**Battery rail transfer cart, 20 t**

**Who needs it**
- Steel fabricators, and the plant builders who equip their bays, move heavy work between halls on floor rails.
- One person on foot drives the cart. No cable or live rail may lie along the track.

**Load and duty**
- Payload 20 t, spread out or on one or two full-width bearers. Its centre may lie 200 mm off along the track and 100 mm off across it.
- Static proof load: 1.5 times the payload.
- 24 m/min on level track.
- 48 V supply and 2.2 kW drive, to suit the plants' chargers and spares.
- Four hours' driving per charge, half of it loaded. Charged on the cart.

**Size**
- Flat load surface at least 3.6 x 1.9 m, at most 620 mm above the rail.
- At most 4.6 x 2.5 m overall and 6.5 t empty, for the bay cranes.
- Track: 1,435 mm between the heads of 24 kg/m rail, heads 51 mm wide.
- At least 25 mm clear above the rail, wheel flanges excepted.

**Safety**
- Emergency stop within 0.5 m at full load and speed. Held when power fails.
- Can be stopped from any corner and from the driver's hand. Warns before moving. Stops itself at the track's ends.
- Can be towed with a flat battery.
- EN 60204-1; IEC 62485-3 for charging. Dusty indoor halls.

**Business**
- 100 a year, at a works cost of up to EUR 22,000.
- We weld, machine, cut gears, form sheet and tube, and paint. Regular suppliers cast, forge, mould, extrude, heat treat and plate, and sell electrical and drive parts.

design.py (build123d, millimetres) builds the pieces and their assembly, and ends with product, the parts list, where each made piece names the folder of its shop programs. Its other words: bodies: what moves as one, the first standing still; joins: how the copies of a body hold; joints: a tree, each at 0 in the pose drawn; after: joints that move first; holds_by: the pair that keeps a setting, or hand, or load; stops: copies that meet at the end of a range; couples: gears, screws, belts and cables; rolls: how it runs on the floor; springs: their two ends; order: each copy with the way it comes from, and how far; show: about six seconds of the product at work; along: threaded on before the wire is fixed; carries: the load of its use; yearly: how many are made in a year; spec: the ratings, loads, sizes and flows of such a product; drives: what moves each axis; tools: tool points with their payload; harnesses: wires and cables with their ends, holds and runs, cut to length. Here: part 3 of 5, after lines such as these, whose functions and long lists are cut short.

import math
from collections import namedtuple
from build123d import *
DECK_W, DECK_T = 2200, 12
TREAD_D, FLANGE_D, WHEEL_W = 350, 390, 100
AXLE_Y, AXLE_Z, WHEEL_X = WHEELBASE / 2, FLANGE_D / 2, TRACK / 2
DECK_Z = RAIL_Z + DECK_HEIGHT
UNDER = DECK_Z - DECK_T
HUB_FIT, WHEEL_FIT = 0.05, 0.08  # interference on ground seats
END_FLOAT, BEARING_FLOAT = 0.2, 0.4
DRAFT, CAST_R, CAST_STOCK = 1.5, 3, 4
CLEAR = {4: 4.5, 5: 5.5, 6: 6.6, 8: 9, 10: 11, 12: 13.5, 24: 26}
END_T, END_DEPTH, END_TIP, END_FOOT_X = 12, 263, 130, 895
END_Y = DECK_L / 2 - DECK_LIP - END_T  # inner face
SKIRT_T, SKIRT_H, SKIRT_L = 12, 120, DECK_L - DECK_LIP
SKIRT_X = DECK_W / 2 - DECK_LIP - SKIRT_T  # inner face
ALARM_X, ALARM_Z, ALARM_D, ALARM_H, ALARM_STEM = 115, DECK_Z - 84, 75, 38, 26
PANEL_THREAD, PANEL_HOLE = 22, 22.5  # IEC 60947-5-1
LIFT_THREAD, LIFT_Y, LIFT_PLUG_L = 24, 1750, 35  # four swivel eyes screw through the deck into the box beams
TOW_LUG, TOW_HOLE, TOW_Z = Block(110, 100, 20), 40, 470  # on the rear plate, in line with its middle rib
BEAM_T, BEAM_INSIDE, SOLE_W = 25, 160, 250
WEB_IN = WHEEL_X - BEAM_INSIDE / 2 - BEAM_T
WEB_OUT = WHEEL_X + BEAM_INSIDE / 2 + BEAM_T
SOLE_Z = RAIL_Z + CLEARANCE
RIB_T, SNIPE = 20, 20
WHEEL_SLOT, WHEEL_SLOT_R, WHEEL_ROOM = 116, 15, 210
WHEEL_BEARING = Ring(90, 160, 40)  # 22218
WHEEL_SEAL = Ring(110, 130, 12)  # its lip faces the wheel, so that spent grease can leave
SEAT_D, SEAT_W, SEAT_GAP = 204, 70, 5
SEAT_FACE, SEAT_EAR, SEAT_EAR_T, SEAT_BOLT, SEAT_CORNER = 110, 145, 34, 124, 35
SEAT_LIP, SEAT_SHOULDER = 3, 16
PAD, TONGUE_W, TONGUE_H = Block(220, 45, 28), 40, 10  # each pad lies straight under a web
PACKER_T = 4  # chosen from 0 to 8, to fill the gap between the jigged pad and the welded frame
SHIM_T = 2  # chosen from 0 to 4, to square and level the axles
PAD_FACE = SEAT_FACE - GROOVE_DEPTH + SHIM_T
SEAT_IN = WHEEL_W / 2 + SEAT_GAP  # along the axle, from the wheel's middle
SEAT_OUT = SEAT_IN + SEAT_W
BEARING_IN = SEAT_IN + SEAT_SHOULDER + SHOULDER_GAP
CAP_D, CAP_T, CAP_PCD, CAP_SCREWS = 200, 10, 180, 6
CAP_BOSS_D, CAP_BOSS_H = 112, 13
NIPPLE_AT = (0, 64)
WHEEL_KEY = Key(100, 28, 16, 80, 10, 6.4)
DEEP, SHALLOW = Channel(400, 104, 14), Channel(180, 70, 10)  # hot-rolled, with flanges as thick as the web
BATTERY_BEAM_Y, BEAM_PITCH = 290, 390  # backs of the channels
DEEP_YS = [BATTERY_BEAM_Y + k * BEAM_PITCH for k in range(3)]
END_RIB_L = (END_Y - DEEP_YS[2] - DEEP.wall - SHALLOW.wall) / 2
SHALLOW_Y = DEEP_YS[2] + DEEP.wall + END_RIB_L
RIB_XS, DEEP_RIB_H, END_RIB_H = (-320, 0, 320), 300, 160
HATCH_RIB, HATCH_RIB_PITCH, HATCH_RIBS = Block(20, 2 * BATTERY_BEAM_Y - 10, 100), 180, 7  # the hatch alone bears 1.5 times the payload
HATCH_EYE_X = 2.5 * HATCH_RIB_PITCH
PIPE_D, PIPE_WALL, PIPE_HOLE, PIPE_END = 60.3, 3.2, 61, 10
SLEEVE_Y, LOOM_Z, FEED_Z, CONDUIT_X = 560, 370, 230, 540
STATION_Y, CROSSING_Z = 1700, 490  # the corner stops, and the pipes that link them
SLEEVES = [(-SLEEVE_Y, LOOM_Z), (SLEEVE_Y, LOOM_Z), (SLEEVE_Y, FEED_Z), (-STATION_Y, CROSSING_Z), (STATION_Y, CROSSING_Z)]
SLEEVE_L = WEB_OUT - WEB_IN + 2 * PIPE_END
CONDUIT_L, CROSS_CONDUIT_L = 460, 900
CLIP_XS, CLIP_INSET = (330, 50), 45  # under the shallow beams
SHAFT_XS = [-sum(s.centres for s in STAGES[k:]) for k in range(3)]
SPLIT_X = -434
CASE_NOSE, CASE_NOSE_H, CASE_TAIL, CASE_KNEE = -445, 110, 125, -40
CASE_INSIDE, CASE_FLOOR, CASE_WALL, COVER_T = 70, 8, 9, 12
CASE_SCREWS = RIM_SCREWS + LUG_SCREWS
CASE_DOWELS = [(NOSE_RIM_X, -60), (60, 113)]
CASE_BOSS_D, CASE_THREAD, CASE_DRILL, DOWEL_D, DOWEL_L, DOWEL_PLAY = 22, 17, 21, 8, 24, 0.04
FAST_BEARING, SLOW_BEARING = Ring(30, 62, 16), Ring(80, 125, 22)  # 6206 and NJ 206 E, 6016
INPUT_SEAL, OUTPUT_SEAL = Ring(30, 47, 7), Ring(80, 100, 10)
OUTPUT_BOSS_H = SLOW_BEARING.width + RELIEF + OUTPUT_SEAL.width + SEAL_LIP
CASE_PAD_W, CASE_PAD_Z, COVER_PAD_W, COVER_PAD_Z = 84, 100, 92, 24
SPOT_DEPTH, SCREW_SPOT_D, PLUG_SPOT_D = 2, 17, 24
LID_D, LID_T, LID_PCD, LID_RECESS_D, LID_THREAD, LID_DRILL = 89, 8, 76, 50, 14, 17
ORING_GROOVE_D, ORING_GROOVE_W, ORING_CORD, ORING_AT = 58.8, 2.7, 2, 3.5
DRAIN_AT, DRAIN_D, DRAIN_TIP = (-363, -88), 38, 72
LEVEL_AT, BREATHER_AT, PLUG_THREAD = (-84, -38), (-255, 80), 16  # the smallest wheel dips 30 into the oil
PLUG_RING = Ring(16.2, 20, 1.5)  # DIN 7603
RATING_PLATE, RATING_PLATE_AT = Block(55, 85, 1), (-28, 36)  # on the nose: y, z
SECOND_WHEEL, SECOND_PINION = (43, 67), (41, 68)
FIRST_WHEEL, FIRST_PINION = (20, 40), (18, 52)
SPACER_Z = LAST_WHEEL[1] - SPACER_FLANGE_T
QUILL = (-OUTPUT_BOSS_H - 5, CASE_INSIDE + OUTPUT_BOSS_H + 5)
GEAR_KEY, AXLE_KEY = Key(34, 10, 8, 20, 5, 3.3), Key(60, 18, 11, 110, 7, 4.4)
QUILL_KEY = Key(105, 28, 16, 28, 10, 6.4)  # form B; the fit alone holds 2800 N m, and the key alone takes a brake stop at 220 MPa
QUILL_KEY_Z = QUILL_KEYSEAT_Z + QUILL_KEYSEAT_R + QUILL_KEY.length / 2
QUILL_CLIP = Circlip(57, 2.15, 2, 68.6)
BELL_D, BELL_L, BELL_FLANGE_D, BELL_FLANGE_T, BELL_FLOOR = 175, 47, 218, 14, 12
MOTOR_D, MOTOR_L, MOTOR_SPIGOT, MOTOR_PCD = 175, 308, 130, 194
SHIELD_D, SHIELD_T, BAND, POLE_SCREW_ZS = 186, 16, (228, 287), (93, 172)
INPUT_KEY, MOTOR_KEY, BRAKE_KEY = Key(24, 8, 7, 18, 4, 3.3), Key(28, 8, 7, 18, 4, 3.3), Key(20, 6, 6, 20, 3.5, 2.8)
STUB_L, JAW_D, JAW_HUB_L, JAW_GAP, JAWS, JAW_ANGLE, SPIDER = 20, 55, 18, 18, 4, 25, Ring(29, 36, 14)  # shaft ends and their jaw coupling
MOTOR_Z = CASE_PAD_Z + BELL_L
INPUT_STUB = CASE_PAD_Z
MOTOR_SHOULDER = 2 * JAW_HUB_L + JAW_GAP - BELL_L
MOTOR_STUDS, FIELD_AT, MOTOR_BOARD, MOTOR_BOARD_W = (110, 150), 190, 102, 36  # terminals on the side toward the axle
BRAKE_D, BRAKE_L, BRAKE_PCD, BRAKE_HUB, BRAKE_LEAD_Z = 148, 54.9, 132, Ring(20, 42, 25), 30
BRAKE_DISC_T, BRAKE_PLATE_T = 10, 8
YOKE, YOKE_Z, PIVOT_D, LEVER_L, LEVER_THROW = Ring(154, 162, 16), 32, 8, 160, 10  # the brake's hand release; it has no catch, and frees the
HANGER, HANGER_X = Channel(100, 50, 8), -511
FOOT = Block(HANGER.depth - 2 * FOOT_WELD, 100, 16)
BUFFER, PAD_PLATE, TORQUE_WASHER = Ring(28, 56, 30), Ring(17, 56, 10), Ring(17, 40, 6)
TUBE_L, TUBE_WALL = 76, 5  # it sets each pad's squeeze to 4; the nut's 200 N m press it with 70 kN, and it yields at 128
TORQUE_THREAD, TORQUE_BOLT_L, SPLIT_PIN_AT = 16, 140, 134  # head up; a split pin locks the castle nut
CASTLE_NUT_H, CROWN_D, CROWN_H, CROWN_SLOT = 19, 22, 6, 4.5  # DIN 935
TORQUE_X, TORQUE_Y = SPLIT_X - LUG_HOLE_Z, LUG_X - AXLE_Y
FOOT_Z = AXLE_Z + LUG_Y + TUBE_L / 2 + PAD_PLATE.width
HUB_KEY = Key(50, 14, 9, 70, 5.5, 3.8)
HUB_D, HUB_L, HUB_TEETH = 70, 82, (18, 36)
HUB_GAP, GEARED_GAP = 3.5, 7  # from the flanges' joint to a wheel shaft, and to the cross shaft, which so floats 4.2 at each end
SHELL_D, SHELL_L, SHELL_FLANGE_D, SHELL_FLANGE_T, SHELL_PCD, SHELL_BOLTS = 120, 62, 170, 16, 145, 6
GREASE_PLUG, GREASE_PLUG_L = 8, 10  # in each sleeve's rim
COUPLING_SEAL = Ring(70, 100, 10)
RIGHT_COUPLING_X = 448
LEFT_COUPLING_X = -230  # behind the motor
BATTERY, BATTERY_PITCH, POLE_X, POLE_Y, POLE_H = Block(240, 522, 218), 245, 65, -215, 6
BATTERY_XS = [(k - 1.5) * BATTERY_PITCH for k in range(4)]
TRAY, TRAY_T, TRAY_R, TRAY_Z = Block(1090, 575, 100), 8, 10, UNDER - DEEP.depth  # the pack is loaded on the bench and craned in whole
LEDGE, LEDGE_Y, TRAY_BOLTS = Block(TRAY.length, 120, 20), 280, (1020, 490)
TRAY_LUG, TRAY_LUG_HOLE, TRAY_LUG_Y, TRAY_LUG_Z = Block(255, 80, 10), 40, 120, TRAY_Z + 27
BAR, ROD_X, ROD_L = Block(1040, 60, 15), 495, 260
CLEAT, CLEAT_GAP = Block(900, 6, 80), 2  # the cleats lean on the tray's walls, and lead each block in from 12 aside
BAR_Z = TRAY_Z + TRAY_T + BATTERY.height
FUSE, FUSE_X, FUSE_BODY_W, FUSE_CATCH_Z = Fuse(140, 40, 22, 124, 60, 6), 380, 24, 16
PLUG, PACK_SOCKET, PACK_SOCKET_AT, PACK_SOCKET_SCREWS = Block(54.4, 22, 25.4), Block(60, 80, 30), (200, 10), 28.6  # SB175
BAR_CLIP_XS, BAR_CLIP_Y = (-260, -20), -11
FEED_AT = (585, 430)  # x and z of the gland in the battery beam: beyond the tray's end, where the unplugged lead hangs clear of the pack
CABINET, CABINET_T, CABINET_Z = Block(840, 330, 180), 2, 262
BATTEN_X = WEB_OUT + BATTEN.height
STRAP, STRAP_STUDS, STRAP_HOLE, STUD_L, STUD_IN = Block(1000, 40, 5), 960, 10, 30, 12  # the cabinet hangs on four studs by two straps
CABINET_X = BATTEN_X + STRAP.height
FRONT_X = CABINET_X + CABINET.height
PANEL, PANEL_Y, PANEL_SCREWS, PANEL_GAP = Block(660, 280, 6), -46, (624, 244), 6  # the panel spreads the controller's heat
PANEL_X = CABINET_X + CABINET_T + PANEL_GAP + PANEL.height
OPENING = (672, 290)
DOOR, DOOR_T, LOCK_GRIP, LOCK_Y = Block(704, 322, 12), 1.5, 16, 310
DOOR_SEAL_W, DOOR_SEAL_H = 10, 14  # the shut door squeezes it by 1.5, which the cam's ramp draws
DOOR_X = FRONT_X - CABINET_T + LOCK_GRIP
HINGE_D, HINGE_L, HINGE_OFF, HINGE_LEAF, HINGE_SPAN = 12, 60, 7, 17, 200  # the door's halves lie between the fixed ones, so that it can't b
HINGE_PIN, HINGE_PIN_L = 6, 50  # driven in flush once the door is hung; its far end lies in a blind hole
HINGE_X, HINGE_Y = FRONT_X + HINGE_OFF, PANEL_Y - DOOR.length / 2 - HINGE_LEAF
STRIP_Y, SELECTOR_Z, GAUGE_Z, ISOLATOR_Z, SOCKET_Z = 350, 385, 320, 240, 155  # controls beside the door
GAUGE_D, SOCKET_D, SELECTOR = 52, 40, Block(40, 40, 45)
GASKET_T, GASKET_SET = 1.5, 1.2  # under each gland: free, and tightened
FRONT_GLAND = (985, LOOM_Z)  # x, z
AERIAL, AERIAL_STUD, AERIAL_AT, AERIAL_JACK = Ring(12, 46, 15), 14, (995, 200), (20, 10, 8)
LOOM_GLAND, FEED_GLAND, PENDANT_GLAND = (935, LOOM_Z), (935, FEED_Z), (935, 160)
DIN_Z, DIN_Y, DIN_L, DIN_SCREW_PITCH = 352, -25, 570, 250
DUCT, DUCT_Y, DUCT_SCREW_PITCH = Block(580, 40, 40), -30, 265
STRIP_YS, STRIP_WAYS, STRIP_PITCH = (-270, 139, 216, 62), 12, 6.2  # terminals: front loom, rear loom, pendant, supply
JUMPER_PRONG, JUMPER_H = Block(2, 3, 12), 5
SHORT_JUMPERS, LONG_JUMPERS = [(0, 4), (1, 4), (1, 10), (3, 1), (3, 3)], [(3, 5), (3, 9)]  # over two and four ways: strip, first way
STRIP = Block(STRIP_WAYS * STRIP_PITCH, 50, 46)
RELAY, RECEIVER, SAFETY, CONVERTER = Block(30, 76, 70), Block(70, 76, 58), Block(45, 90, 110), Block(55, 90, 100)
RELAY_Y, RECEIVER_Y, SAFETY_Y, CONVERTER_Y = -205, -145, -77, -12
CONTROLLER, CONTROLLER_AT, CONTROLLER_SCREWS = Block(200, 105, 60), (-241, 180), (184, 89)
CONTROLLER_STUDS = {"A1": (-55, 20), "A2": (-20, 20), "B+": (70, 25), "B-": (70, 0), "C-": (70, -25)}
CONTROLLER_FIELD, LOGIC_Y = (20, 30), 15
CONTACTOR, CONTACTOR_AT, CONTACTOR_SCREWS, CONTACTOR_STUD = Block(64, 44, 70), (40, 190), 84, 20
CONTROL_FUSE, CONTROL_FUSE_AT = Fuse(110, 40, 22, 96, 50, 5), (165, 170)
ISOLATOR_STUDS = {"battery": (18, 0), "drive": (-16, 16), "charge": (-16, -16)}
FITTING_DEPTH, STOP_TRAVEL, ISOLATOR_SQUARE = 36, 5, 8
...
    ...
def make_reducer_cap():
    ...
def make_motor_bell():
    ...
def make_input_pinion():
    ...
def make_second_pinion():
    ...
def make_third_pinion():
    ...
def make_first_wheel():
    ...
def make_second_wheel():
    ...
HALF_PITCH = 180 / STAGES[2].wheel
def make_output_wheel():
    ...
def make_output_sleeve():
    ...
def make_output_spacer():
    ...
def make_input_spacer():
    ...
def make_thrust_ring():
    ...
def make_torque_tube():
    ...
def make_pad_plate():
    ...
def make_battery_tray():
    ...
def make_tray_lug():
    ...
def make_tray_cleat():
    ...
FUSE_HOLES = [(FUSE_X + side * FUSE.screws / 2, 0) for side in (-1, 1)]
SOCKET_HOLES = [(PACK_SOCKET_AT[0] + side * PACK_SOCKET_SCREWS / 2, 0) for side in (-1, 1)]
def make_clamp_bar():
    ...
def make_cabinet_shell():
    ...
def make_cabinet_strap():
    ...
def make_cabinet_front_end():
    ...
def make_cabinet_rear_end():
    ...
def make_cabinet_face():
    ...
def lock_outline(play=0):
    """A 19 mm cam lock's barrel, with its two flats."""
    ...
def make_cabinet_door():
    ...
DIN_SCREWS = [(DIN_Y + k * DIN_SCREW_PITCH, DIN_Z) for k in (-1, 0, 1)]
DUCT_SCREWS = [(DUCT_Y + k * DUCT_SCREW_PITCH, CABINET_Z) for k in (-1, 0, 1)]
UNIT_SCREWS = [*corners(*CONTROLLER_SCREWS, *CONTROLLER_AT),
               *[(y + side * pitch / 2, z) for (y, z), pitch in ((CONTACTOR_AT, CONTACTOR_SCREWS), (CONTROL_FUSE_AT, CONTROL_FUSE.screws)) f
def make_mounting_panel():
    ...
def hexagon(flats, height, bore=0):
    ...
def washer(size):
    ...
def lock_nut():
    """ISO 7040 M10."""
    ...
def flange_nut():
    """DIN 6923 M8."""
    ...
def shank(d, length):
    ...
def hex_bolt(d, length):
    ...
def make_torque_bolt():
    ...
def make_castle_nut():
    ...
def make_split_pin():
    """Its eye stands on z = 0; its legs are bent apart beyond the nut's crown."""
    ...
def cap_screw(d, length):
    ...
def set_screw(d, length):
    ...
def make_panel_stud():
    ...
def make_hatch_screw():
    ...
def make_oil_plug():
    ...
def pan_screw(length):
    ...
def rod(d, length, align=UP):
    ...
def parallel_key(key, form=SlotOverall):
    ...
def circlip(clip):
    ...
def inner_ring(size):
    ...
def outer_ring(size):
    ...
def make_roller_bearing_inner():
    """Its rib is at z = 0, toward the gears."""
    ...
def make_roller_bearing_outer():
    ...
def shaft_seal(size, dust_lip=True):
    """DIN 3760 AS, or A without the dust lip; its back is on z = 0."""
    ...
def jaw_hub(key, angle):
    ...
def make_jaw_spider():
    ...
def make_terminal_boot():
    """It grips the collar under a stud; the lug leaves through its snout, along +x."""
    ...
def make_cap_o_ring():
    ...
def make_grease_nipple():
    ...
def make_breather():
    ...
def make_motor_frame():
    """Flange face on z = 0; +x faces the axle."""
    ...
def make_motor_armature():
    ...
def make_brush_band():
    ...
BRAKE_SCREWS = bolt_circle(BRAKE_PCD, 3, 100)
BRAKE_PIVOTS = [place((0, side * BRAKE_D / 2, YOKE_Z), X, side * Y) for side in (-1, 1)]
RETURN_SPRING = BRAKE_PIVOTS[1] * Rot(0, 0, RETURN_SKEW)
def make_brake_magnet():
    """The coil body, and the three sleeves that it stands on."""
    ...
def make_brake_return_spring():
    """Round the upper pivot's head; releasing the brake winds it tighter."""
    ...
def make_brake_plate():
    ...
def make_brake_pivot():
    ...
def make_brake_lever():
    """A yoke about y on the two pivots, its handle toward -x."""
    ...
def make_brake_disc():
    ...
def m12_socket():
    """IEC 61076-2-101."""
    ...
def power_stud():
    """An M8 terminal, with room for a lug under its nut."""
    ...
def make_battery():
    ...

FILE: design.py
def fuse_holder(size):
    with BuildPart() as fuse:
        Box(size.length, size.width, FOOT_T, align=UP)
        Box(size.studs + 30, FUSE_BODY_W, size.height, align=UP)
        Box(size.studs - 28, FUSE_BODY_W - 2, size.height + 9, align=UP)
        with Locations((0, 0, FUSE_CATCH_Z)), GridLocations(0, FUSE_BODY_W, 1, 2):
            Box(size.length, 1.2, 4, align=DOWN, mode=Mode.SUBTRACT)  # for a cover's barbs
        with GridLocations(size.screws, 0, 2, 1):
            Hole(CLEAR[size.screw] / 2)
        with Locations(*[(side * size.studs / 2, 0, size.height) for side in (-1, 1)]):
            add(power_stud())
    return fuse.part


def make_fuse_cover():
    inside, roof, wall = FUSE_BODY_W / 2 + 0.1, FUSE.height + 14, 1.5
    half = [(inside, roof), (inside, FUSE_CATCH_Z), (inside - 0.6, FUSE_CATCH_Z), (inside, FUSE_CATCH_Z - 3)]
    with BuildPart() as cover:
        with Locations((0, 0, roof + wall)):
            Box(FUSE.studs + 30.2 + 2 * wall, 2 * (inside + wall), roof + wall - half[-1][1], align=DOWN)
        extrude(Plane.YZ * outline(*half, *[(-y, z) for y, z in half[::-1]]), FUSE.studs / 2 + 15.1, both=True, mode=Mode.SUBTRACT)
        with Locations((0, -inside, roof)), GridLocations(FUSE.studs, 0, 2, 1):
            Box(20, 4 * wall, roof, align=DOWN, mode=Mode.SUBTRACT)  # for the lugs
    return cover.part


def make_pack_socket():
    """Its mouth is toward +y."""
    with BuildPart() as socket:
        Box(*PACK_SOCKET, align=UP)
        chamfer(socket.edges().filter_by(Axis.Y), 1.5)
        with Locations((0, PACK_SOCKET.width / 2, PACK_SOCKET.height / 2)):
            Box(*PLUG, align=(Align.CENTER, Align.MAX, Align.CENTER), mode=Mode.SUBTRACT)
            Box(2, PLUG.width, PLUG.height, align=(Align.CENTER, Align.MAX, Align.CENTER))  # the wall between the poles
            with Locations((0, -PLUG.width)), GridLocations(PLUG.length / 2, 0, 2, 1):
                Box(12, 16, 4, align=(Align.CENTER, Align.MIN, Align.CENTER))  # contacts
        with Locations((0, -PACK_SOCKET_AT[1])), GridLocations(PACK_SOCKET_SCREWS, 0, 2, 1):
            Hole(CLEAR[6] / 2)
    return socket.part


def make_controller():
    with BuildPart() as controller:
        Box(*CONTROLLER, align=UP)
        chamfer(controller.edges().group_by(Axis.Z)[-1], 4)
        with Locations(*[(x, y, FOOT_T) for x, y in corners(*CONTROLLER_SCREWS)]):
            Box(20, 20, CONTROLLER.height, align=UP, mode=Mode.SUBTRACT)
            Hole(CLEAR[5] / 2)
        with Locations(*[(x, y, CONTROLLER.height + POLE_H) for x, y in CONTROLLER_STUDS.values()]):
            Cylinder(9, POLE_H, align=DOWN)
            add(power_stud())
        with Locations((*CONTROLLER_FIELD, CONTROLLER.height)):
            Box(30, 16, 14, align=(Align.CENTER, Align.MAX, Align.MIN))  # terminals for the field and the thermal switch
        with Locations((CONTROLLER.length / 2, LOGIC_Y, WIRE_H)):
            Box(18, 35.6, 10.4, mode=Mode.SUBTRACT)  # Mini-Fit socket
    return controller.part


def make_contactor():
    with BuildPart() as contactor:
        Box(*CONTACTOR, align=UP)
        fillet(contactor.edges().filter_by(Axis.Z), 5)
        Box(CONTACTOR_SCREWS + 14, 24, FOOT_T, align=UP)
        with GridLocations(CONTACTOR_SCREWS, 0, 2, 1):
            Hole(CLEAR[5] / 2)
        with Locations(*[(side * CONTACTOR_STUD, 0, CONTACTOR.height + POLE_H) for side in (-1, 1)]):
            Cylinder(9, POLE_H, align=DOWN)
            add(power_stud())
    return contactor.part


def make_din_rail():
    """EN 60715, 35 x 7.5."""
    half = [(13.5, 0), (13.5, 6.5), (17.5, 6.5), (17.5, 7.5), (12.5, 7.5), (12.5, 1)]
    with BuildPart() as rail:
        extrude(Plane.YZ * outline(*half, *[(-y, z) for y, z in half[::-1]]), DIN_L / 2, both=True)
        with GridLocations(DIN_SCREW_PITCH, 0, 3, 1):
            Hole(CLEAR[5] / 2)
    return rail.part


def din_unit(size, shoulder):
    """A housing whose foot clips round the rail's lips; above the shoulder it narrows to 45."""
    with BuildPart() as unit:
        with Locations((0, 0, 4)):
            Box(size.length, size.width, shoulder - 4, align=UP)
            Box(size.length, 45, size.height - 4, align=UP)
        catch = [(18, 4), (16.9, 6), (16.9, 6.5), (17.5, 6.5), (17.5, 7.5)]
        extrude(Plane.YZ * outline(*catch, *[(-y, z) for y, z in catch[::-1]]), size.length, both=True, mode=Mode.SUBTRACT)
        with Locations((0, -19.6, 4)):
            Box(size.length, 1.2, 12, align=UP, mode=Mode.SUBTRACT)  # frees the sprung catch
        with Locations((0, -17.2, 7)):
            Box(size.length, 0.6, 9, align=UP, mode=Mode.SUBTRACT)
    return unit.part


def make_terminal_strip():
    with BuildPart() as strip:
        add(din_unit(STRIP, 32))
        with Locations((0, 0, STRIP.height)):
            with GridLocations(STRIP_PITCH, 0, STRIP_WAYS - 1, 1):
                Box(0.4, STRIP.width, 4, mode=Mode.SUBTRACT)
            with GridLocations(STRIP_PITCH, 26, STRIP_WAYS, 2):
                Box(3, 4, 6, mode=Mode.SUBTRACT)
            with GridLocations(STRIP_PITCH, 0, STRIP_WAYS, 1):
                Box(*JUMPER_PRONG, align=DOWN, mode=Mode.SUBTRACT)
    return strip.part


def terminal_jumper(ways):
    """Its first prong is on the origin."""
    with BuildPart() as comb, Locations(((ways - 1) * STRIP_PITCH / 2, 0)):
        Box(ways * STRIP_PITCH - 1, JUMPER_H, JUMPER_H, align=UP)
        with GridLocations(STRIP_PITCH, 0, ways, 1):
            Box(JUMPER_PRONG.length + HUB_FIT, JUMPER_PRONG.width + HUB_FIT, JUMPER_PRONG.height - 1, align=DOWN)
    return comb.part


def make_relay():
    return din_unit(RELAY, 30)


def make_receiver():
    with BuildPart() as receiver:
        add(din_unit(RECEIVER, 36))
        with Locations((*AERIAL_JACK[:2], RECEIVER.height)):
            add(tube(6.35, 4.6, AERIAL_JACK[2]))  # SMA
    return receiver.part


def make_aerial():
    rim = AERIAL.outside / 2
    with BuildPart() as aerial:
        revolve(Plane.XZ * outline((0, 0), (rim, 0), (rim, AERIAL.width, 8), (0, AERIAL.width)), Axis.Z)
        revolve(shank(AERIAL.bore, AERIAL_STUD), Axis.Z)
    return aerial.part


def make_converter():
    with BuildPart() as converter:
        add(din_unit(CONVERTER, CONVERTER.height - 4))
        with Locations((0, 0, 65)), GridLocations(8, CONVERTER.width, 5, 2):
            Box(3, 4, 40, mode=Mode.SUBTRACT)  # vents
    return converter.part


def make_safety_relay():
    return din_unit(SAFETY, 80)


def make_wiring_duct():
    """With its lid on; the fingers are broken out where a branch leaves."""
    with BuildPart() as duct:
        Box(*DUCT, align=UP)
        with Locations((0, 0, DUCT.height / 2)):
            Box(DUCT.length, DUCT.width - 2 * DUCT_T, DUCT.height - 2 * DUCT_T, mode=Mode.SUBTRACT)
            with Locations(*[(y - DUCT_Y, 0) for y in (*STRIP_YS, RELAY_Y, RECEIVER_Y, SAFETY_Y, CONVERTER_Y, CONTACTOR_AT[0])]):
                Box(56, DUCT.width, DUCT.height - 10, mode=Mode.SUBTRACT)
        with Locations((0, 0, DUCT.height)), GridLocations(DUCT_SCREW_PITCH, 0, 3, 1):
            CounterBoreHole(CLEAR[5] / 2, 6, DUCT.height - DUCT_T)
    return duct.part


def make_stop_head():
    """Above a collar that stands on z = 0."""
    with BuildPart() as head:
        revolve(Plane.XZ * outline((0, 10), (9, 10), (9, 20), (20, 20, 1.5), (20, STOP_H, 9.5), (0, STOP_H)), Axis.Z)
    return head.part


def stop_collar():
    with BuildPart() as collar:
        revolve(half_section((0, 0), (29.5, 0), (29.5, 11, 1), (18.3, 11), (18.3, 10 - STOP_TRAVEL), (0, 10 - STOP_TRAVEL)), Axis.Z)
    return collar.part


def make_stop_station():
    with BuildPart() as station:
        Box(*STATION, align=UP)
        fillet(station.edges().filter_by(Axis.Z), 5)
        with Locations((0, 0, STATION.height)):
            add(stop_collar())
            with Locations(*corners(*STATION_SCREWS)):
                CounterBoreHole(CLEAR[4] / 2, 4.5, STATION.height - FOOT_T)
        with Locations((0, 0, -NOZZLE_L)), GridLocations(STATION_GLANDS, 0, 2, 1):
            add(hexagon(20, NOZZLE_L))  # its glands; a spare one is blanked
    return station.part


def panel_unit(bezel, height, barrel, depth):
    with BuildPart() as unit:
        revolve(half_section((0, height - 1), (bezel - 10, height - 1), (bezel - 8, height), (bezel, height, 1.5), (bezel, 0), (barrel, 0), (barrel, -depth, 1), (0, -depth)), Axis.Z)
    return unit.part


def make_battery_gauge():
    return panel_unit(GAUGE_D + 6, 5, GAUGE_D, FITTING_DEPTH)


def make_charging_socket():
    return panel_unit(SOCKET_D + 12, 18, SOCKET_D, FITTING_DEPTH)


SWITCH_NECK = half_section((0, 2), (16.2, 2), (16.2, 4.1), (12.2, 4.1), (12.2, 14), (0, 14))
SWITCH_SPINDLE = half_section((0, 2), (16, 2), (16, 4), (12, 4), (12, 18), (0, 18))


def make_isolator():
    """Behind the panel at z = 0, its threaded neck through it."""
    with BuildPart() as switch:
        Box(62, 62, FITTING_DEPTH - POLE_H, align=DOWN)
        fillet(switch.edges().filter_by(Axis.Z), 8)
        Cylinder(PANEL_THREAD / 2, 14, align=UP)
        revolve(SWITCH_NECK, Axis.Z, mode=Mode.SUBTRACT)
        with Locations(*[place((x, y, -FITTING_DEPTH), X, -Z) for x, y in ISOLATOR_STUDS.values()]):
            Cylinder(10, POLE_H, align=DOWN)
            add(power_stud())
        with Locations(HASP_PEG_AT):
            Hole(HASP_PEG / 2 + 0.1, HASP_PEG)
    return switch.part


def make_isolator_spindle():
    with BuildPart() as spindle:
        revolve(SWITCH_SPINDLE, Axis.Z)
        with Locations((0, 0, HANDLE_Z)):
            Box(ISOLATOR_SQUARE, ISOLATOR_SQUARE, 12, align=UP)
    return spindle.part


def padlock_eye(foot, reach, thickness):
    """An arm along -x on z = foot, whose end turns up as an eye."""
    with BuildPart() as eye:
        with BuildSketch(Plane.YZ.offset(-reach)), Locations((0, EYE_Z)):
            Rectangle(EYE_W, EYE_Z - foot, align=(Align.CENTER, Align.MAX))
            Circle(EYE_W / 2)
            Circle(SHACKLE_HOLE / 2, mode=Mode.SUBTRACT)
        extrude(amount=thickness)
        with Locations((0, 0, foot)):
            Box(reach, EYE_W, thickness, align=(Align.MAX, Align.CENTER, Align.MIN))
    return eye.part


def make_isolator_hasp():
    with BuildPart() as hasp:
        add(padlock_eye(CABINET_T, EYE_R + HASP_T, HASP_T), rotation=(0, 0, 90))
        with Locations((0, 0, CABINET_T)):
            Cylinder(HASP_D / 2, HASP_T, align=UP)
            Hole(PANEL_HOLE / 2)
            with Locations(HASP_PEG_AT):
                Cylinder(HASP_PEG / 2, HASP_PEG + 1, align=DOWN)
    return hasp.part


def make_isolator_key():
    with BuildPart() as key:
        with BuildSketch(Plane.XY.offset(HANDLE_Z)):
            SlotOverall(HANDLE.length, HANDLE.width)
        extrude(amount=HANDLE.height)
        add(padlock_eye(HANDLE_Z, EYE_R - EYE_GAP, HANDLE_EYE_T))
        with Locations((0, 0, HANDLE_Z)):
            Box(ISOLATOR_SQUARE - HUB_FIT, ISOLATOR_SQUARE - HUB_FIT, 12, align=UP, mode=Mode.SUBTRACT)
    return key.part


def make_selector():
    """Behind the panel at z = 0, its threaded neck through it."""
    with BuildPart() as switch:
        Box(*SELECTOR, align=DOWN)
        fillet(switch.edges().filter_by(Axis.Z), 3)
        Cylinder(PANEL_THREAD / 2, 14, align=UP)
        revolve(SWITCH_NECK, Axis.Z, mode=Mode.SUBTRACT)
    return switch.part


def make_selector_key():
    """With the lock's plug."""
    with BuildPart() as key:
        revolve(SWITCH_SPINDLE, Axis.Z)
        extrude(Plane.XZ * outline((-4, 18), (4, 18), (11, 26, 3), (11, 42, 6), (-11, 42, 6), (-11, 26, 3)), 1, both=True)
    return key.part


def hinge_barrel(way, leaf):
    """Half a weld-on hinge, its welding leaf toward +x."""
    end = way * HINGE_L / 2
    with BuildPart() as barrel:
        revolve(Plane.XZ * outline((0, 0), (HINGE_D / 2, 0), (HINGE_D / 2, end, 2.5), (0, end)), Axis.Z)
        extrude(outline((0, -2.5), (leaf, -2.5), (leaf, 2.5), (0, 2.5)), end - way * 5)
    return barrel.part


def make_hinge_pin_half():
    with BuildPart() as half:
        add(hinge_barrel(-1, HINGE_OFF))
        Hole(HINGE_PIN / 2)
    return half.part


def make_hinge_door_half():
    with BuildPart() as half:
        add(hinge_barrel(1, HINGE_LEAF))
        Hole(HINGE_PIN / 2 + 0.1, HINGE_PIN_L - HINGE_L / 2 + 1)
    return half.part


def make_hinge_pin():
    grooved, half = HINGE_PIN + HUB_FIT, HINGE_PIN_L / 2
    with BuildPart() as pin:
        revolve(half_section((0, 0), (grooved, 0, 0.3), (grooved, half - 2), (HINGE_PIN, half), (HINGE_PIN, HINGE_PIN_L, 0.8), (0, HINGE_PIN_L)), Axis.Z)
    return pin.part


def make_lock_barrel():
    with BuildPart() as barrel:
        extrude(lock_outline(), -16)
        Cylinder(11.5, 2.5, align=UP)
        Hole(6.6)
    return barrel.part


def make_lock_plug():
    with BuildPart() as plug:
        with Locations((0, 0, 2.5)):
            Cylinder(6.5, LOCK_GRIP + 2.5, align=DOWN)
            Box(2, 7.5, 20, mode=Mode.SUBTRACT)
    return plug.part

def make_lock_cam():
    with BuildPart() as cam:
        extrude(outline((-8, -8, 7), (35, -8, 4), (35, 8, 4), (-8, 8, 7)), -2)
        extrude(Plane.YZ * outline((-8, -2), (8, -2), (8, -1.6), (3, 0), (-3, 0), (-8, -1.6)), 35, both=True, mode=Mode.INTERSECT)  # ramps draw the door in
        Cylinder(4, 5.5, align=DOWN)
    return cam.part


def make_travel_switch():
    with BuildPart() as switch:
        add(rod(SENSOR_D, SENSOR_L))
        with Locations((0, 0, SENSOR_L)):
            add(m12_socket())
    return switch.part


def make_pendant():
    with BuildPart() as pendant:
        Box(*PENDANT, align=UP)
        fillet(pendant.edges().filter_by(Axis.Z), 10)
        chamfer(pendant.edges().group_by(Axis.Z)[-1], 3)
        with Locations((PENDANT_STOP, 0, PENDANT.height)):
            add(stop_collar())
        with Locations((28, 0, PENDANT.height)), GridLocations(34, 0, 4, 1):
            Cylinder(12, 6, align=UP)  # start, forward, reverse, fast
        with Locations(place((-PENDANT.length / 2, 0, PENDANT.height / 2), Z, -X)):
            Cone(11, 7, NOZZLE_L, align=UP)
    return pendant.part


def make_transmitter():
    with BuildPart() as handset:
        Box(*TRANSMITTER, align=UP)
        fillet(handset.edges().filter_by(Axis.Z), 10)
        chamfer(handset.edges().group_by(Axis.Z)[-1], 3)
        with Locations((-56, 0, TRANSMITTER.height)):
            Cylinder(14, 14, align=UP)  # its stop, one with the case
        with Locations((18, 0, TRANSMITTER.height)), GridLocations(28, 0, 4, 1):
            Cylinder(10, 3, align=UP)  # start, forward, reverse, fast
    return handset.part


# ======== Where the copies stand

def both_ends(places):
    """These places, then the same turned half round the cart's middle."""
    return [*places, *[Rot(0, 0, 180) * p for p in places]]


def across(x, y, z):
    """A flat piece upright across the track, its thickness toward -y."""
    return place((x, y, z), X, -Y)


def along(x, y, z):
    """A flat piece upright along the track, or a round one on an axle; its z is +x."""
    return place((x, y, z), Y, X)


def on_panel(y, z, height=0):
    return along(PANEL_X + height, y, z)


def on_strip(strip, way):
    return on_panel(STRIP_YS[strip] + (way - (STRIP_WAYS + 1) / 2) * STRIP_PITCH, DIN_Z, STRIP.height)


FLIP = Rot(180, 0, 0)
PIPE_DROP = Pos(0, 0, (PIPE_D - PIPE_HOLE) / 2)  # pipes lie on the floor of their holes
SIDES = (-1, 1)
WHEELS = [(side, end) for end in SIDES for side in SIDES]  # front left, front right, rear left, rear right
BEAM_ENDS = [place((side * WHEEL_X, end * AXLE_Y, AXLE_Z), -end * Y) for side in SIDES for end in SIDES]
PAD_U, PAD_V = SEAT_IN + SEAT_W / 2, PAD.length / 2 - SEAT_EAR
PAD_PLACES = [spot for u in (-PAD_U, PAD_U) for spot in (place((PAD_V, u, PAD_FACE), X, -Z), place((PAD_FACE, u, PAD_V), Z, -X))]
DIAPHRAGM_YS = [end * y for end in SIDES for y in (DEEP_YS[0] + RIB_T / 2, DEEP_YS[1] + RIB_T / 2, AXLE_Y - WHEEL_ROOM - 1.5 * RIB_T)]
END_DIAPHRAGM_YS = [end * (AXLE_Y + WHEEL_ROOM) for end in SIDES]
END_GUSSET_YS = (AXLE_Y - PAD_U, SHALLOW_Y, STATION_Y + STOP_PLATE_REACH + RIB_T / 2)

# Turning parts of each wheel unit, and its two seats (inner, outer) with z = 0 at the wheel's middle
SPINDLES = [place((side * WHEEL_X, end * AXLE_Y, AXLE_Z), -Y, side * X) for side, end in WHEELS]
SEATS = [place((side * WHEEL_X, end * AXLE_Y, AXLE_Z), way * Y, way * X) * Rot(0, 0, 90 if way == end else 0) for side, end in WHEELS for way in (-side, side)]
OPEN_SEATS = [0, 2]
BLIND_SEATS = [k for k in range(len(SEATS)) if k not in OPEN_SEATS]
CAPS = [seat * Pos(0, 0, SEAT_OUT) for seat in SEATS]
SEAT_FACES = [seat * Pos(0, 0, SEAT_IN) * side for seat in SEATS for side in SEAT_SIDES]
SEAT_WASHERS = [face * Pos(-SEAT_BOLT, 0, SEAT_FACE - SEAT_EAR_T) * FLIP for face in SEAT_FACES]
HALF_COUPLINGS = [place((x, -AXLE_Y, AXLE_Z), -Y, way * X) for x in (LEFT_COUPLING_X, RIGHT_COUPLING_X) for way in SIDES]
RIGID_HALVES, GEARED_HALVES = HALF_COUPLINGS[::3], HALF_COUPLINGS[1:3]

REDUCER = along(SPLIT_X, -AXLE_Y, AXLE_Z)
NOSE = REDUCER * Pos(CASE_NOSE, 0, -CAST_STOCK) * Rot(0, DRAFT, 0) * place((0, *RATING_PLATE_AT), Z, -X)
FAST_SHAFTS = [REDUCER * Pos(x, 0, 0) for x in SHAFT_XS]
LIDS = [shaft * Pos(0, 0, -COVER_PAD_Z) * FLIP for shaft in FAST_SHAFTS]
FAST_BEARINGS = [shaft * Pos(0, 0, z) for shaft in FAST_SHAFTS[:2] for z in (-FAST_BEARING.width, CASE_INSIDE)]
ROLLER_BEARINGS = [FAST_SHAFTS[2] * FLIP, FAST_SHAFTS[2] * Pos(0, 0, CASE_INSIDE)]
OUTPUT_BOSSES = [REDUCER * FLIP, REDUCER * Pos(0, 0, CASE_INSIDE)]
SLOW_BEARINGS = [OUTPUT_BOSSES[0], OUTPUT_BOSSES[1] * Pos(0, 0, -BEARING_FLOAT)]
PLUG_SEATS = [REDUCER * Pos(*spot) * Rot(0, 180, 0) for spot in ((*DRAIN_AT, -DRAIN_TIP), (*LEVEL_AT, SPOT_DEPTH - COVER_T), (*BREATHER_AT, SPOT_DEPTH - COVER_T))]
MOTOR = FAST_SHAFTS[0] * Pos(0, 0, MOTOR_Z)
BRAKE = MOTOR * Pos(0, 0, MOTOR_L)
TUBE_FOOT = Pos(TORQUE_X, TORQUE_Y, FOOT_Z - PAD_PLATE.width - TUBE_L)
TORQUE_BOLT = Pos(TORQUE_X, TORQUE_Y, FOOT_Z + FOOT.height + TORQUE_WASHER.width)

ALARMS = both_ends([across(ALARM_X, -END_Y - END_T, ALARM_Z)])
SENSORS = [Pos(SENSOR_X, end * SENSOR_Y, 0) for end in SIDES]
STATIONS = [place((side * STATION_X, end * STATION_Y, STATION_Z), end * Y, side * X) for side, end in WHEELS]
HOLDER_X = BATTEN_X + HOLDER.width / 2
PENDANT_PLACE = place((HOLDER_X + 57, HOLDER_Y + 40, HOLDER_Z + HOLDER_T), Y)
PANEL_STUDS = corners(*PANEL_SCREWS, PANEL_Y, CABINET_Z)
CABINET_STUDS = corners(STRAP_STUDS, PANEL_SCREWS[1], 0, CABINET_Z)
DOOR_PLACE = place((DOOR_X, PANEL_Y, CABINET_Z), Y, -X)
ISOLATOR = along(FRONT_X - CABINET_T, STRIP_Y, ISOLATOR_Z)
LOCK = along(DOOR_X, PANEL_Y + LOCK_Y, CABINET_Z)
HINGES = [place((HINGE_X, HINGE_Y, CABINET_Z + side * HINGE_SPAN / 2), Y, -side * Z) for side in SIDES]
HINGE_POSTS = [place(hinge.position + play * Z, -X, Plane(hinge).z_dir) for hinge, play in zip(HINGES, (0, 2 * END_FLOAT))]
WALL_Y = CABINET.length / 2
GLAND_FRONT = across(FRONT_GLAND[0], -WALL_Y, FRONT_GLAND[1])
GLAND_LOOM, GLAND_FEED, GLAND_PENDANT = [place((x, WALL_Y, z), X, Y) for x, z in (LOOM_GLAND, FEED_GLAND, PENDANT_GLAND)]
AERIAL_PLACE = across(AERIAL_AT[0], -WALL_Y, AERIAL_AT[1])
ON_GASKET = Pos(0, 0, GASKET_SET)
GLAND_BATTERY = place((FEED_AT[0], BATTERY_BEAM_Y + DEEP.wall, FEED_AT[1]), X, Y)
FRONT_CLIPS, REAR_CLIPS = [[place((x, end * (SHALLOW_Y + CLIP_INSET), UNDER - SHALLOW.depth), end * Y, -Z) for x in CLIP_XS] for end in SIDES]
PIPE_ENDS = [*[place((side * WHEEL_X + end * SLEEVE_L / 2, y, z), Y, end * X) for side in SIDES for y, z in SLEEVES for end in SIDES],
             *[place((CONDUIT_X, side * (DEEP_YS[1] - PIPE_END + (1 + end) * CONDUIT_L / 2), LOOM_Z), X, side * end * Y) for side in SIDES for end in SIDES],
             *[place((end * CROSS_CONDUIT_L / 2, side * STATION_Y, CROSSING_Z), Y, end * X) for side in SIDES for end in SIDES]]
BAR_TOP = BAR_Z + BAR.height
BAR_CLIPS = [place((x, BAR_CLIP_Y, BAR_TOP), -Y) for x in BAR_CLIP_XS]
SOCKET_PLACE = Pos(*PACK_SOCKET_AT, BAR_TOP)
CLEAT_FOOT = BATTERY.width / 2 + CLEAT_GAP
CLEAT_LEAN = math.asin((TRAY.width / 2 - TRAY_T - CLEAT_FOOT) / math.hypot(CLEAT.width, CLEAT.height)) - math.atan(CLEAT.width / CLEAT.height)
CLEAT_PLACE = Pos(0, CLEAT_FOOT, TRAY_Z + TRAY_T + CLEAT.width * math.sin(CLEAT_LEAN)) * Rot(-math.degrees(CLEAT_LEAN), 0, 0) * Pos(0, CLEAT.width / 2, 0)
BOOTS = [*[place((x + side * POLE_X, POLE_Y, BAR_Z), Y) for x in BATTERY_XS for side in SIDES], *[MOTOR * place((MOTOR_BOARD, 0, z), Y, X) for z in MOTOR_STUDS],
         *[ISOLATOR * place((*stud, POLE_H - FITTING_DEPTH), snout, -Z) for stud, snout in zip(ISOLATOR_STUDS.values(), (-Y, -X, -X))]]


def make_door_seal():
    with BuildPart() as seal:
        with BuildSketch():
            RectangleRounded(OPENING[0] + 4 + 2 * DOOR_SEAL_W, OPENING[1] + 4 + 2 * DOOR_SEAL_W, 4 + DOOR_SEAL_W)
            RectangleRounded(OPENING[0] + 4, OPENING[1] + 4, 4, mode=Mode.SUBTRACT)
        extrude(amount=DOOR_SEAL_H)
    return seal.part


if __name__ == "__main__":
    def at(places, piece):
        return [p * piece for p in places]

    assembly = Compound(children=[
        Pos(0, 0, UNDER) * make_deck_plate(),  # Deck plate-1
        Pos(0, 0, UNDER) * make_hatch(),  # Hatch-1
        *at([Pos((k - HATCH_RIBS // 2) * HATCH_RIB_PITCH, 0, UNDER) for k in range(HATCH_RIBS)], make_hatch_rib()),  # Hatch rib
        *at([Pos(side * HATCH_EYE_X, 0, DECK_Z) for side in SIDES], set_screw(12, DECK_T)),  # Hatch plug
        *at([Pos(side * WHEEL_X, end * LIFT_Y, DECK_Z) for side, end in WHEELS], set_screw(LIFT_THREAD, LIFT_PLUG_L)),  # Deck plug
        *at([Pos(x, y, DECK_Z) for x, y in HATCH_SCREWS], make_hatch_screw()),  # Hatch screw
        *at(both_ends([across(0, -END_Y, UNDER)]), make_end_plate()),  # End plate
        along(-TOW_LUG.height / 2, END_Y + END_T, TOW_Z) * make_tow_lug(),  # Tow lug-1
        *at([along(side * (SKIRT_X + SKIRT_T / 2) - SKIRT_T / 2, 0, UNDER - SKIRT_H / 2) for side in SIDES], make_skirt()),  # Skirt
        *at([along(side * x - BEAM_T / 2, 0, 0) for side in SIDES for x in (WEB_IN + BEAM_T / 2, WEB_OUT - BEAM_T / 2)], make_beam_web()),  # Beam web
        *at([Pos(side * WHEEL_X, 0, UNDER - BEAM_T) for side in SIDES], make_top_flange()),  # Top flange
        *at([Pos(side * WHEEL_X, 0, SOLE_Z) for side in SIDES], make_bottom_flange()),  # Bottom flange
        *at([across(side * WHEEL_X, y + RIB_T / 2, UNDER - BEAM_T) for side in SIDES for y in DIAPHRAGM_YS], make_diaphragm()),  # Diaphragm
        *at([across(side * WHEEL_X, y + RIB_T / 2, UNDER - BEAM_T) for side in SIDES for y in END_DIAPHRAGM_YS], make_end_diaphragm()),  # End diaphragm
        *at(BEAM_ENDS, make_seat_plate()),  # Seat plate
        *at([end * spot for end in BEAM_ENDS for spot in PAD_PLACES], make_bearing_pad()),  # Bearing pad
        *at([end * spot * Pos(0, 0, -PAD.height - PACKER_T) for end in BEAM_ENDS for spot in PAD_PLACES], make_pad_packer()),  # Pad packer
        *at([PIPE_DROP * along(side * WHEEL_X - SLEEVE_L / 2, y, z) for side in SIDES for y, z in SLEEVES], make_beam_sleeve()),  # Beam sleeve
        *at(both_ends([across(0, -DEEP_YS[0], DEEP_Z)]), make_battery_beam()),  # Battery beam
        *at(both_ends([Pos(0, LEDGE_Y, TRAY_Z)])[::-1], make_tray_ledge()),  # Tray ledge
        *at(both_ends([across(0, -y, DEEP_Z) for y in DEEP_YS[1:]]), make_cross_beam()),  # Cross beam
        *at(both_ends([across(0, -SHALLOW_Y, UNDER - SHALLOW.depth / 2)]), make_end_beam()),  # End beam
        *at(both_ends([place((x + RIB_T / 2, -y - DEEP.wall, UNDER), -Y, -X) for y in DEEP_YS[:2] for x in RIB_XS]), make_deep_rib()),  # Deep rib
        *at(both_ends([place((x + RIB_T / 2, END_RIB_L - y, UNDER), -Y, -X) for y in (SHALLOW_Y, END_Y) for x in RIB_XS]), make_end_rib()),  # End rib
        *at(both_ends([across(WEB_OUT, end * (DEEP_YS[0] + RIB_T / 2) + RIB_T / 2, UNDER) for end in SIDES]), make_outrigger()),  # Outrigger
        *at(both_ends([across(WEB_OUT, end * y + RIB_T / 2, UNDER) for end in SIDES for y in (DEEP_YS[1], DEEP_YS[2] + RIB_T / 2)]), make_gusset()),  # Gusset
        *at(both_ends([across(WEB_OUT, end * y + RIB_T / 2, UNDER) for end in SIDES for y in END_GUSSET_YS]), make_end_gusset()),  # End gusset
        *at([PIPE_DROP * place((CONDUIT_X, end * (DEEP_YS[1] - PIPE_END), LOOM_Z), X, end * Y) for end in SIDES], make_conduit()),  # Conduit
        *at([PIPE_DROP * along(-CROSS_CONDUIT_L / 2, end * STATION_Y, CROSSING_Z) for end in SIDES], make_cross_conduit()),  # Cross conduit
        place((HANGER_X, TORQUE_Y + FOOT.width / 2 - HANGER.wall, (UNDER + FOOT_Z + FOOT.height) / 2), Z, -Y) * make_drive_bracket(),  # Drive bracket-1
        Pos(HANGER_X, TORQUE_Y, FOOT_Z) * make_bracket_foot(),  # Bracket foot-1
        *at([p * Pos(0, 0, -STOP_PLATE_T) for p in STATIONS], make_stop_bracket()),  # Stop bracket
        *at([p * Pos(0, 0, SENSOR_PLATE_Z) for p in SENSORS], make_switch_bracket()),  # Switch bracket
        *at([*[along(BATTEN_X, y, CABINET_Z) for y, _ in CABINET_STUDS[::2]], place((BATTEN_X, HOLDER_Y, HOLDER_Z + HOLDER_SCREW_H), Z, X)], make_batten()),  # Batten

        *at(SPINDLES, make_wheel()),  # Wheel
        SPINDLES[0] * make_long_drive_shaft(),  # Long drive shaft-1
        SPINDLES[1] * make_short_drive_shaft(),  # Short drive shaft-1
        *at(SPINDLES[2:], make_idle_shaft()),  # Idle shaft
        *at([p * key_place(WHEEL_KEY, 0) for p in SPINDLES], parallel_key(WHEEL_KEY)),  # Wheel key
        *at([p * Pos(0, 0, WHEEL_W / 2) for p in SPINDLES], make_wheel_spacer()),  # Wheel spacer
        *at([p * Pos(0, 0, SEAT_IN) for p in SEATS], make_bearing_seat()),  # Bearing seat
        *at([p * Pos(0, 0, SEAT_IN + SEAT_LIP + WHEEL_SEAL.width) * FLIP for p in SEATS], shaft_seal(WHEEL_SEAL, dust_lip=False)),  # Wheel seal
        *at([p * Pos(0, 0, BEARING_IN) for p in SEATS], inner_ring(WHEEL_BEARING)),  # Wheel bearing inner
        *at([p * Pos(0, 0, BEARING_IN) for p in SEATS], outer_ring(WHEEL_BEARING)),  # Wheel bearing outer
        *at([CAPS[k] for k in BLIND_SEATS], make_blind_cap()),  # Blind cap
        *at([CAPS[k] for k in OPEN_SEATS], make_open_cap()),  # Open cap
        *at([CAPS[k] * Pos(0, 0, CAP_BOSS_H) * FLIP for k in OPEN_SEATS], shaft_seal(OUTPUT_SEAL)),  # Cap seal
        *at([p * Pos(x, y, CAP_T) for p in CAPS for x, y in bolt_circle(CAP_PCD, CAP_SCREWS)], hex_bolt(10, 25)),  # Cap bolt
        *at([p * Pos(*NIPPLE_AT, CAP_T) for p in CAPS], make_grease_nipple()),  # Grease nipple
        *at([p * Pos(PAD_V, 0, PAD_FACE - SHIM_T) for p in SEAT_FACES], make_seat_shim()),  # Seat shim
        *at(SEAT_WASHERS, tube(37, 21, 3)),  # Seat washer
        *at([p * Pos(0, 0, 3) for p in SEAT_WASHERS], hex_bolt(20, 55)),  # Seat bolt

        place(((LEFT_COUPLING_X + RIGHT_COUPLING_X) / 2, -AXLE_Y, AXLE_Z), -Y, X) * make_cross_shaft(),  # Cross shaft-1
        *at(RIGID_HALVES, make_rigid_hub()),  # Rigid hub
        *at([p * Pos(0, 0, GEARED_GAP) for p in GEARED_HALVES], make_coupling_hub()),  # Coupling hub
        *at([p * key_place(HUB_KEY, gap + HUB_L / 2) for halves, gap in ((GEARED_HALVES, GEARED_GAP), (RIGID_HALVES, HUB_GAP)) for p in halves], parallel_key(HUB_KEY)),  # Hub key
        *at(GEARED_HALVES, make_coupling_sleeve()),  # Coupling sleeve
        *at([p * GREASE_HOLE for p in GEARED_HALVES], set_screw(GREASE_PLUG, GREASE_PLUG_L)),  # Grease plug
        *at([p * Pos(0, 0, SHELL_L) * FLIP for p in GEARED_HALVES], shaft_seal(COUPLING_SEAL)),  # Coupling seal
        *at([p * Pos(x, y, SHELL_FLANGE_T) for p in GEARED_HALVES for x, y in bolt_circle(SHELL_PCD, SHELL_BOLTS)], hex_bolt(10, 45)),  # Coupling bolt
        *at([p * Pos(x, y, SHELL_FLANGE_T) for p in RIGID_HALVES for x, y in bolt_circle(SHELL_PCD, SHELL_BOLTS)], lock_nut()),  # Coupling nut

        REDUCER * make_gear_case(),  # Gear case-1
        NOSE * make_rating_plate(),  # Rating plate-1
        REDUCER * make_case_cover(),  # Case cover-1
        *at([REDUCER * Pos(x, y, 1 - COVER_T) for x, y in CASE_DOWELS], rod(DOWEL_D, DOWEL_L)),  # Case dowel
        *at([REDUCER * Pos(x, y, SPOT_DEPTH - COVER_T) * FLIP for x, y in CASE_SCREWS], cap_screw(8, 25)),  # Case bolt
        *at(PLUG_SEATS, washer(PLUG_RING)),  # Plug ring
        *at([p * Pos(0, 0, PLUG_RING.width) for p in PLUG_SEATS[:2]], make_oil_plug()),  # Oil plug
        PLUG_SEATS[2] * Pos(0, 0, PLUG_RING.width) * make_breather(),  # Breather-1
        *at(LIDS, make_reducer_cap()),  # Reducer cap
        *at([p * Pos(0, 0, -ORING_AT) for p in LIDS], make_cap_o_ring()),  # Cap O ring
        *at([p * Pos(x, y, LID_T) for p in LIDS for x, y in LID_SCREWS], hex_bolt(6, 20)),  # Reducer cap bolt
        FAST_SHAFTS[0] * make_input_pinion(),  # Input pinion-1
        FAST_SHAFTS[1] * make_second_pinion(),  # Second pinion-1
        FAST_SHAFTS[2] * make_third_pinion(),  # Third pinion-1
        FAST_SHAFTS[1] * make_first_wheel(),  # First wheel-1
        FAST_SHAFTS[2] * make_second_wheel(),  # Second wheel-1
        REDUCER * Rot(0, 0, -HALF_PITCH) * make_output_wheel(),  # Output wheel-1
        REDUCER * Rot(0, 0, 180) * make_output_sleeve(),  # Output sleeve-1
        REDUCER * Pos(0, 0, SPACER_Z) * make_output_spacer(),  # Output spacer-1
        *at([FAST_SHAFTS[0], FAST_SHAFTS[0] * Pos(0, 0, FIRST_PINION[1])], make_input_spacer()),  # Input spacer
        *at([FAST_SHAFTS[1], FAST_SHAFTS[2] * Pos(0, 0, SECOND_WHEEL[1])], make_thrust_ring()),  # Thrust ring
        *at([FAST_SHAFTS[1] * key_place(GEAR_KEY, FIRST_WHEEL[0]), FAST_SHAFTS[2] * key_place(GEAR_KEY, middle(SECOND_WHEEL))], parallel_key(GEAR_KEY)),  # Gear key
        REDUCER * key_place(QUILL_KEY, QUILL_KEY_Z) * parallel_key(QUILL_KEY, Rectangle),  # Output key-1
        SPINDLES[0] * key_place(AXLE_KEY, middle(QUILL_SEAT)) * parallel_key(AXLE_KEY),  # Axle key-1
        REDUCER * Pos(0, 0, QUILL[1]) * circlip(QUILL_CLIP),  # Axle circlip-1
        *at(FAST_BEARINGS, inner_ring(FAST_BEARING)),  # Pinion bearing inner
        *at(FAST_BEARINGS, outer_ring(FAST_BEARING)),  # Pinion bearing outer
        *at(ROLLER_BEARINGS, make_roller_bearing_inner()),  # Roller bearing inner
        *at(ROLLER_BEARINGS, make_roller_bearing_outer()),  # Roller bearing outer
        *at(SLOW_BEARINGS, inner_ring(SLOW_BEARING)),  # Output bearing inner
        *at(SLOW_BEARINGS, outer_ring(SLOW_BEARING)),  # Output bearing outer
        *at([p * Pos(0, 0, OUTPUT_BOSS_H) * FLIP for p in OUTPUT_BOSSES], shaft_seal(OUTPUT_SEAL)),  # Output seal
        FAST_SHAFTS[0] * Pos(0, 0, INPUT_SEAL_Z) * FLIP * shaft_seal(INPUT_SEAL),  # Input seal-1

        FAST_SHAFTS[0] * Pos(0, 0, CASE_PAD_Z) * make_motor_bell(),  # Motor bell-1
        *at([FAST_SHAFTS[0] * Pos(x, y, CASE_PAD_Z + BELL_FLOOR) for x, y in BELL_SCREWS], cap_screw(8, 25)),  # Bell screw
        FAST_SHAFTS[0] * Pos(0, 0, INPUT_STUB) * jaw_hub(INPUT_KEY, 0),  # Input jaw hub-1
        FAST_SHAFTS[0] * Pos(0, 0, INPUT_STUB + JAW_HUB_L + (JAW_GAP - SPIDER.width) / 2) * make_jaw_spider(),  # Jaw spider-1
        MOTOR * Pos(0, 0, MOTOR_SHOULDER) * FLIP * jaw_hub(MOTOR_KEY, 180 / JAWS),  # Motor jaw hub-1
        *at([FAST_SHAFTS[0] * key_place(INPUT_KEY, INPUT_STUB + STUB_L / 2), MOTOR * key_place(MOTOR_KEY, MOTOR_SHOULDER - STUB_L / 2)], parallel_key(MOTOR_KEY)),  # Motor key
        MOTOR * make_motor_frame(),  # Motor frame-1
        MOTOR * make_motor_armature(),  # Motor armature-1
        MOTOR * Pos(0, 0, BAND[0]) * make_brush_band(),  # Motor brush band-1
        *at([MOTOR * Pos(x, y, SHIELD_T) for x, y in MOTOR_SCREWS], cap_screw(8, 30)),  # Motor screw
        BRAKE * key_place(BRAKE_KEY, BRAKE_HUB.width / 2) * parallel_key(BRAKE_KEY),  # Brake key-1
        BRAKE * make_brake_disc(),  # Brake disc-1
        BRAKE * make_brake_magnet(),  # Brake magnet-1
        BRAKE * Pos(0, 0, BRAKE_DISC_T) * make_brake_plate(),  # Brake plate-1
        *at([BRAKE * p for p in BRAKE_PIVOTS], make_brake_pivot()),  # Brake pivot
        BRAKE * Pos(0, 0, YOKE_Z) * make_brake_lever(),  # Brake lever-1
        BRAKE * RETURN_SPRING * make_brake_return_spring(),  # Brake return spring-1
        *at([BRAKE * Pos(x, y, BRAKE_L) for x, y in BRAKE_SCREWS], cap_screw(6, 65)),  # Brake screw
        TUBE_FOOT * make_torque_tube(),  # Torque tube-1
        *at([TUBE_FOOT * Pos(0, 0, TUBE_L - BUFFER.width), TUBE_FOOT], tube(BUFFER.outside, BUFFER.bore, BUFFER.width, 2)),  # Torque pad
        *at([TUBE_FOOT * Pos(0, 0, TUBE_L), TUBE_FOOT * FLIP], make_pad_plate()),  # Pad plate
        TORQUE_BOLT * FLIP * washer(TORQUE_WASHER),  # Torque washer-1
        TORQUE_BOLT * make_torque_bolt(),  # Torque bolt-1
        TUBE_FOOT * FLIP * Pos(0, 0, PAD_PLATE.width) * make_castle_nut(),  # Castle nut-1
        TORQUE_BOLT * across(0, -CROWN_D / 2, -SPLIT_PIN_AT) * make_split_pin(),  # Split pin-1

        Pos(0, 0, TRAY_Z) * make_battery_tray(),  # Battery tray-1
        *at(both_ends([CLEAT_PLACE]), make_tray_cleat()),  # Tray cleat
        *at(both_ends([place((TRAY.length / 2, side * TRAY_LUG_Y, TRAY_LUG_Z), Z, X) for side in SIDES]), make_tray_lug()),  # Tray lug
        *at([Pos(x, y, TRAY_Z + TRAY_T) for x, y in corners(*TRAY_BOLTS)], hex_bolt(12, 25)),  # Tray bolt
        *at([Pos(x, 0, TRAY_Z + TRAY_T) for x in BATTERY_XS], make_battery()),  # Battery
        Pos(0, 0, BAR_Z) * make_clamp_bar(),  # Clamp bar-1
        *at([Pos(side * ROD_X, 0, TRAY_Z + ROD_L) for side in SIDES], rod(10, ROD_L, DOWN)),  # Tie rod
        *at([Pos(side * ROD_X, 0, BAR_TOP) for side in SIDES], lock_nut()),  # Tie nut

        Pos(FUSE_X, 0, BAR_TOP) * fuse_holder(FUSE),  # Main fuse-1
        Pos(FUSE_X, 0, BAR_TOP) * make_fuse_cover(),  # Fuse cover-1
        *at([Pos(x, y, BAR_TOP + FOOT_T) for x, y in FUSE_HOLES], hex_bolt(6, 16)),  # Fuse bolt
        SOCKET_PLACE * make_pack_socket(),  # Pack socket-1
        *at([Pos(x, y, BAR_TOP + PACK_SOCKET.height) for x, y in SOCKET_HOLES], cap_screw(6, 40)),  # Socket screw
        *at(BOOTS, make_terminal_boot()),  # Terminal boot

        *at([along(BATTEN_X - STUD_IN + STUD_L, y, z) for y, z in CABINET_STUDS], rod(8, STUD_L, DOWN)),  # Cabinet stud
        *at([along(BATTEN_X, 0, z) for _, z in CABINET_STUDS[:2]], make_cabinet_strap()),  # Cabinet strap
        *at([along(CABINET_X, y, z) for y, z in CABINET_STUDS] + [on_panel(y, z) for y, z in PANEL_STUDS], flange_nut()),  # Flange nut
        along(CABINET_X, 0, CABINET_Z) * make_cabinet_shell(),  # Cabinet shell-1
        across(CABINET_X, CABINET_T - WALL_Y, CABINET_Z) * make_cabinet_front_end(),  # Cabinet front end-1
        across(CABINET_X, WALL_Y, CABINET_Z) * make_cabinet_rear_end(),  # Cabinet rear end-1
        along(FRONT_X - CABINET_T, 0, CABINET_Z) * make_cabinet_face(),  # Cabinet face-1
        DOOR_PLACE * make_cabinet_door(),  # Cabinet door-1
        DOOR_PLACE * Pos(0, 0, DOOR_T) * make_door_seal(),  # Door seal-1
        *at(HINGE_POSTS, make_hinge_pin_half()),  # Hinge pin half
        *at(HINGES, make_hinge_door_half()),  # Hinge door half
        *at([p * Pos(0, 0, -HINGE_L / 2) for p in HINGE_POSTS], make_hinge_pin()),  # Hinge pin
        LOCK * make_lock_barrel(),  # Lock barrel-1
        LOCK * make_lock_plug(),  # Lock plug-1
        LOCK * Pos(0, 0, -LOCK_GRIP) * make_lock_cam(),  # Lock cam-1
        LOCK * Pos(0, 0, -DOOR_T) * FLIP * hexagon(22, 3, 19),  # Lock nut-1
        on_panel(PANEL_Y, CABINET_Z, -PANEL.height) * make_mounting_panel(),  # Mounting panel-1
        *at([along(CABINET_X + CABINET_T, y, z) for y, z in PANEL_STUDS], make_panel_stud()),  # Panel stud
        *at([along(CABINET_X + CABINET_T, y, z) for y, z in PANEL_STUDS], tube(18, 10.5, PANEL_GAP)),  # Panel spacer
        on_panel(DIN_Y, DIN_Z) * make_din_rail(),  # DIN rail-1
        on_panel(DUCT_Y, CABINET_Z) * make_wiring_duct(),  # Wiring duct-1
        *at([on_panel(y, z, t) for spots, t in ((DIN_SCREWS, 1), (DUCT_SCREWS, DUCT_T)) for y, z in spots], pan_screw(8)),  # Panel screw
        *at([on_panel(y, z, FOOT_T) for y, z in UNIT_SCREWS], pan_screw(12)),  # Unit screw
        on_panel(*CONTROLLER_AT) * make_controller(),  # Motor controller-1
        on_panel(*CONTACTOR_AT) * make_contactor(),  # Contactor-1
        *at([on_panel(y, DIN_Z) for y in STRIP_YS], make_terminal_strip()),  # Terminal strip
        *at([on_strip(*spot) for spot in SHORT_JUMPERS], terminal_jumper(2)),  # Short jumper
        *at([on_strip(*spot) for spot in LONG_JUMPERS], terminal_jumper(4)),  # Long jumper
        on_panel(RELAY_Y, DIN_Z) * make_relay(),  # Brake relay-1
        on_panel(RECEIVER_Y, DIN_Z) * make_receiver(),  # Radio receiver-1
        on_panel(CONVERTER_Y, DIN_Z) * make_converter(),  # Converter-1
        on_panel(SAFETY_Y, DIN_Z) * make_safety_relay(),  # Safety relay-1
        on_panel(*CONTROL_FUSE_AT) * fuse_holder(CONTROL_FUSE),  # Control fuse-1
        along(FRONT_X - CABINET_T, STRIP_Y, SELECTOR_Z) * make_selector(),  # Selector-1
        along(FRONT_X - CABINET_T, STRIP_Y, SELECTOR_Z) * make_selector_key(),  # Selector key-1
        along(FRONT_X, STRIP_Y, GAUGE_Z) * make_battery_gauge(),  # Battery gauge-1
        along(FRONT_X - CABINET_T, STRIP_Y, GAUGE_Z) * FLIP * tube(GAUGE_D + 10, GAUGE_D, 6),  # Gauge ring-1
        ISOLATOR * make_isolator(),  # Isolator-1
        ISOLATOR * make_isolator_spindle(),  # Isolator spindle-1
        ISOLATOR * make_isolator_key(),  # Isolator key-1
        ISOLATOR * make_isolator_hasp(),  # Isolator hasp-1
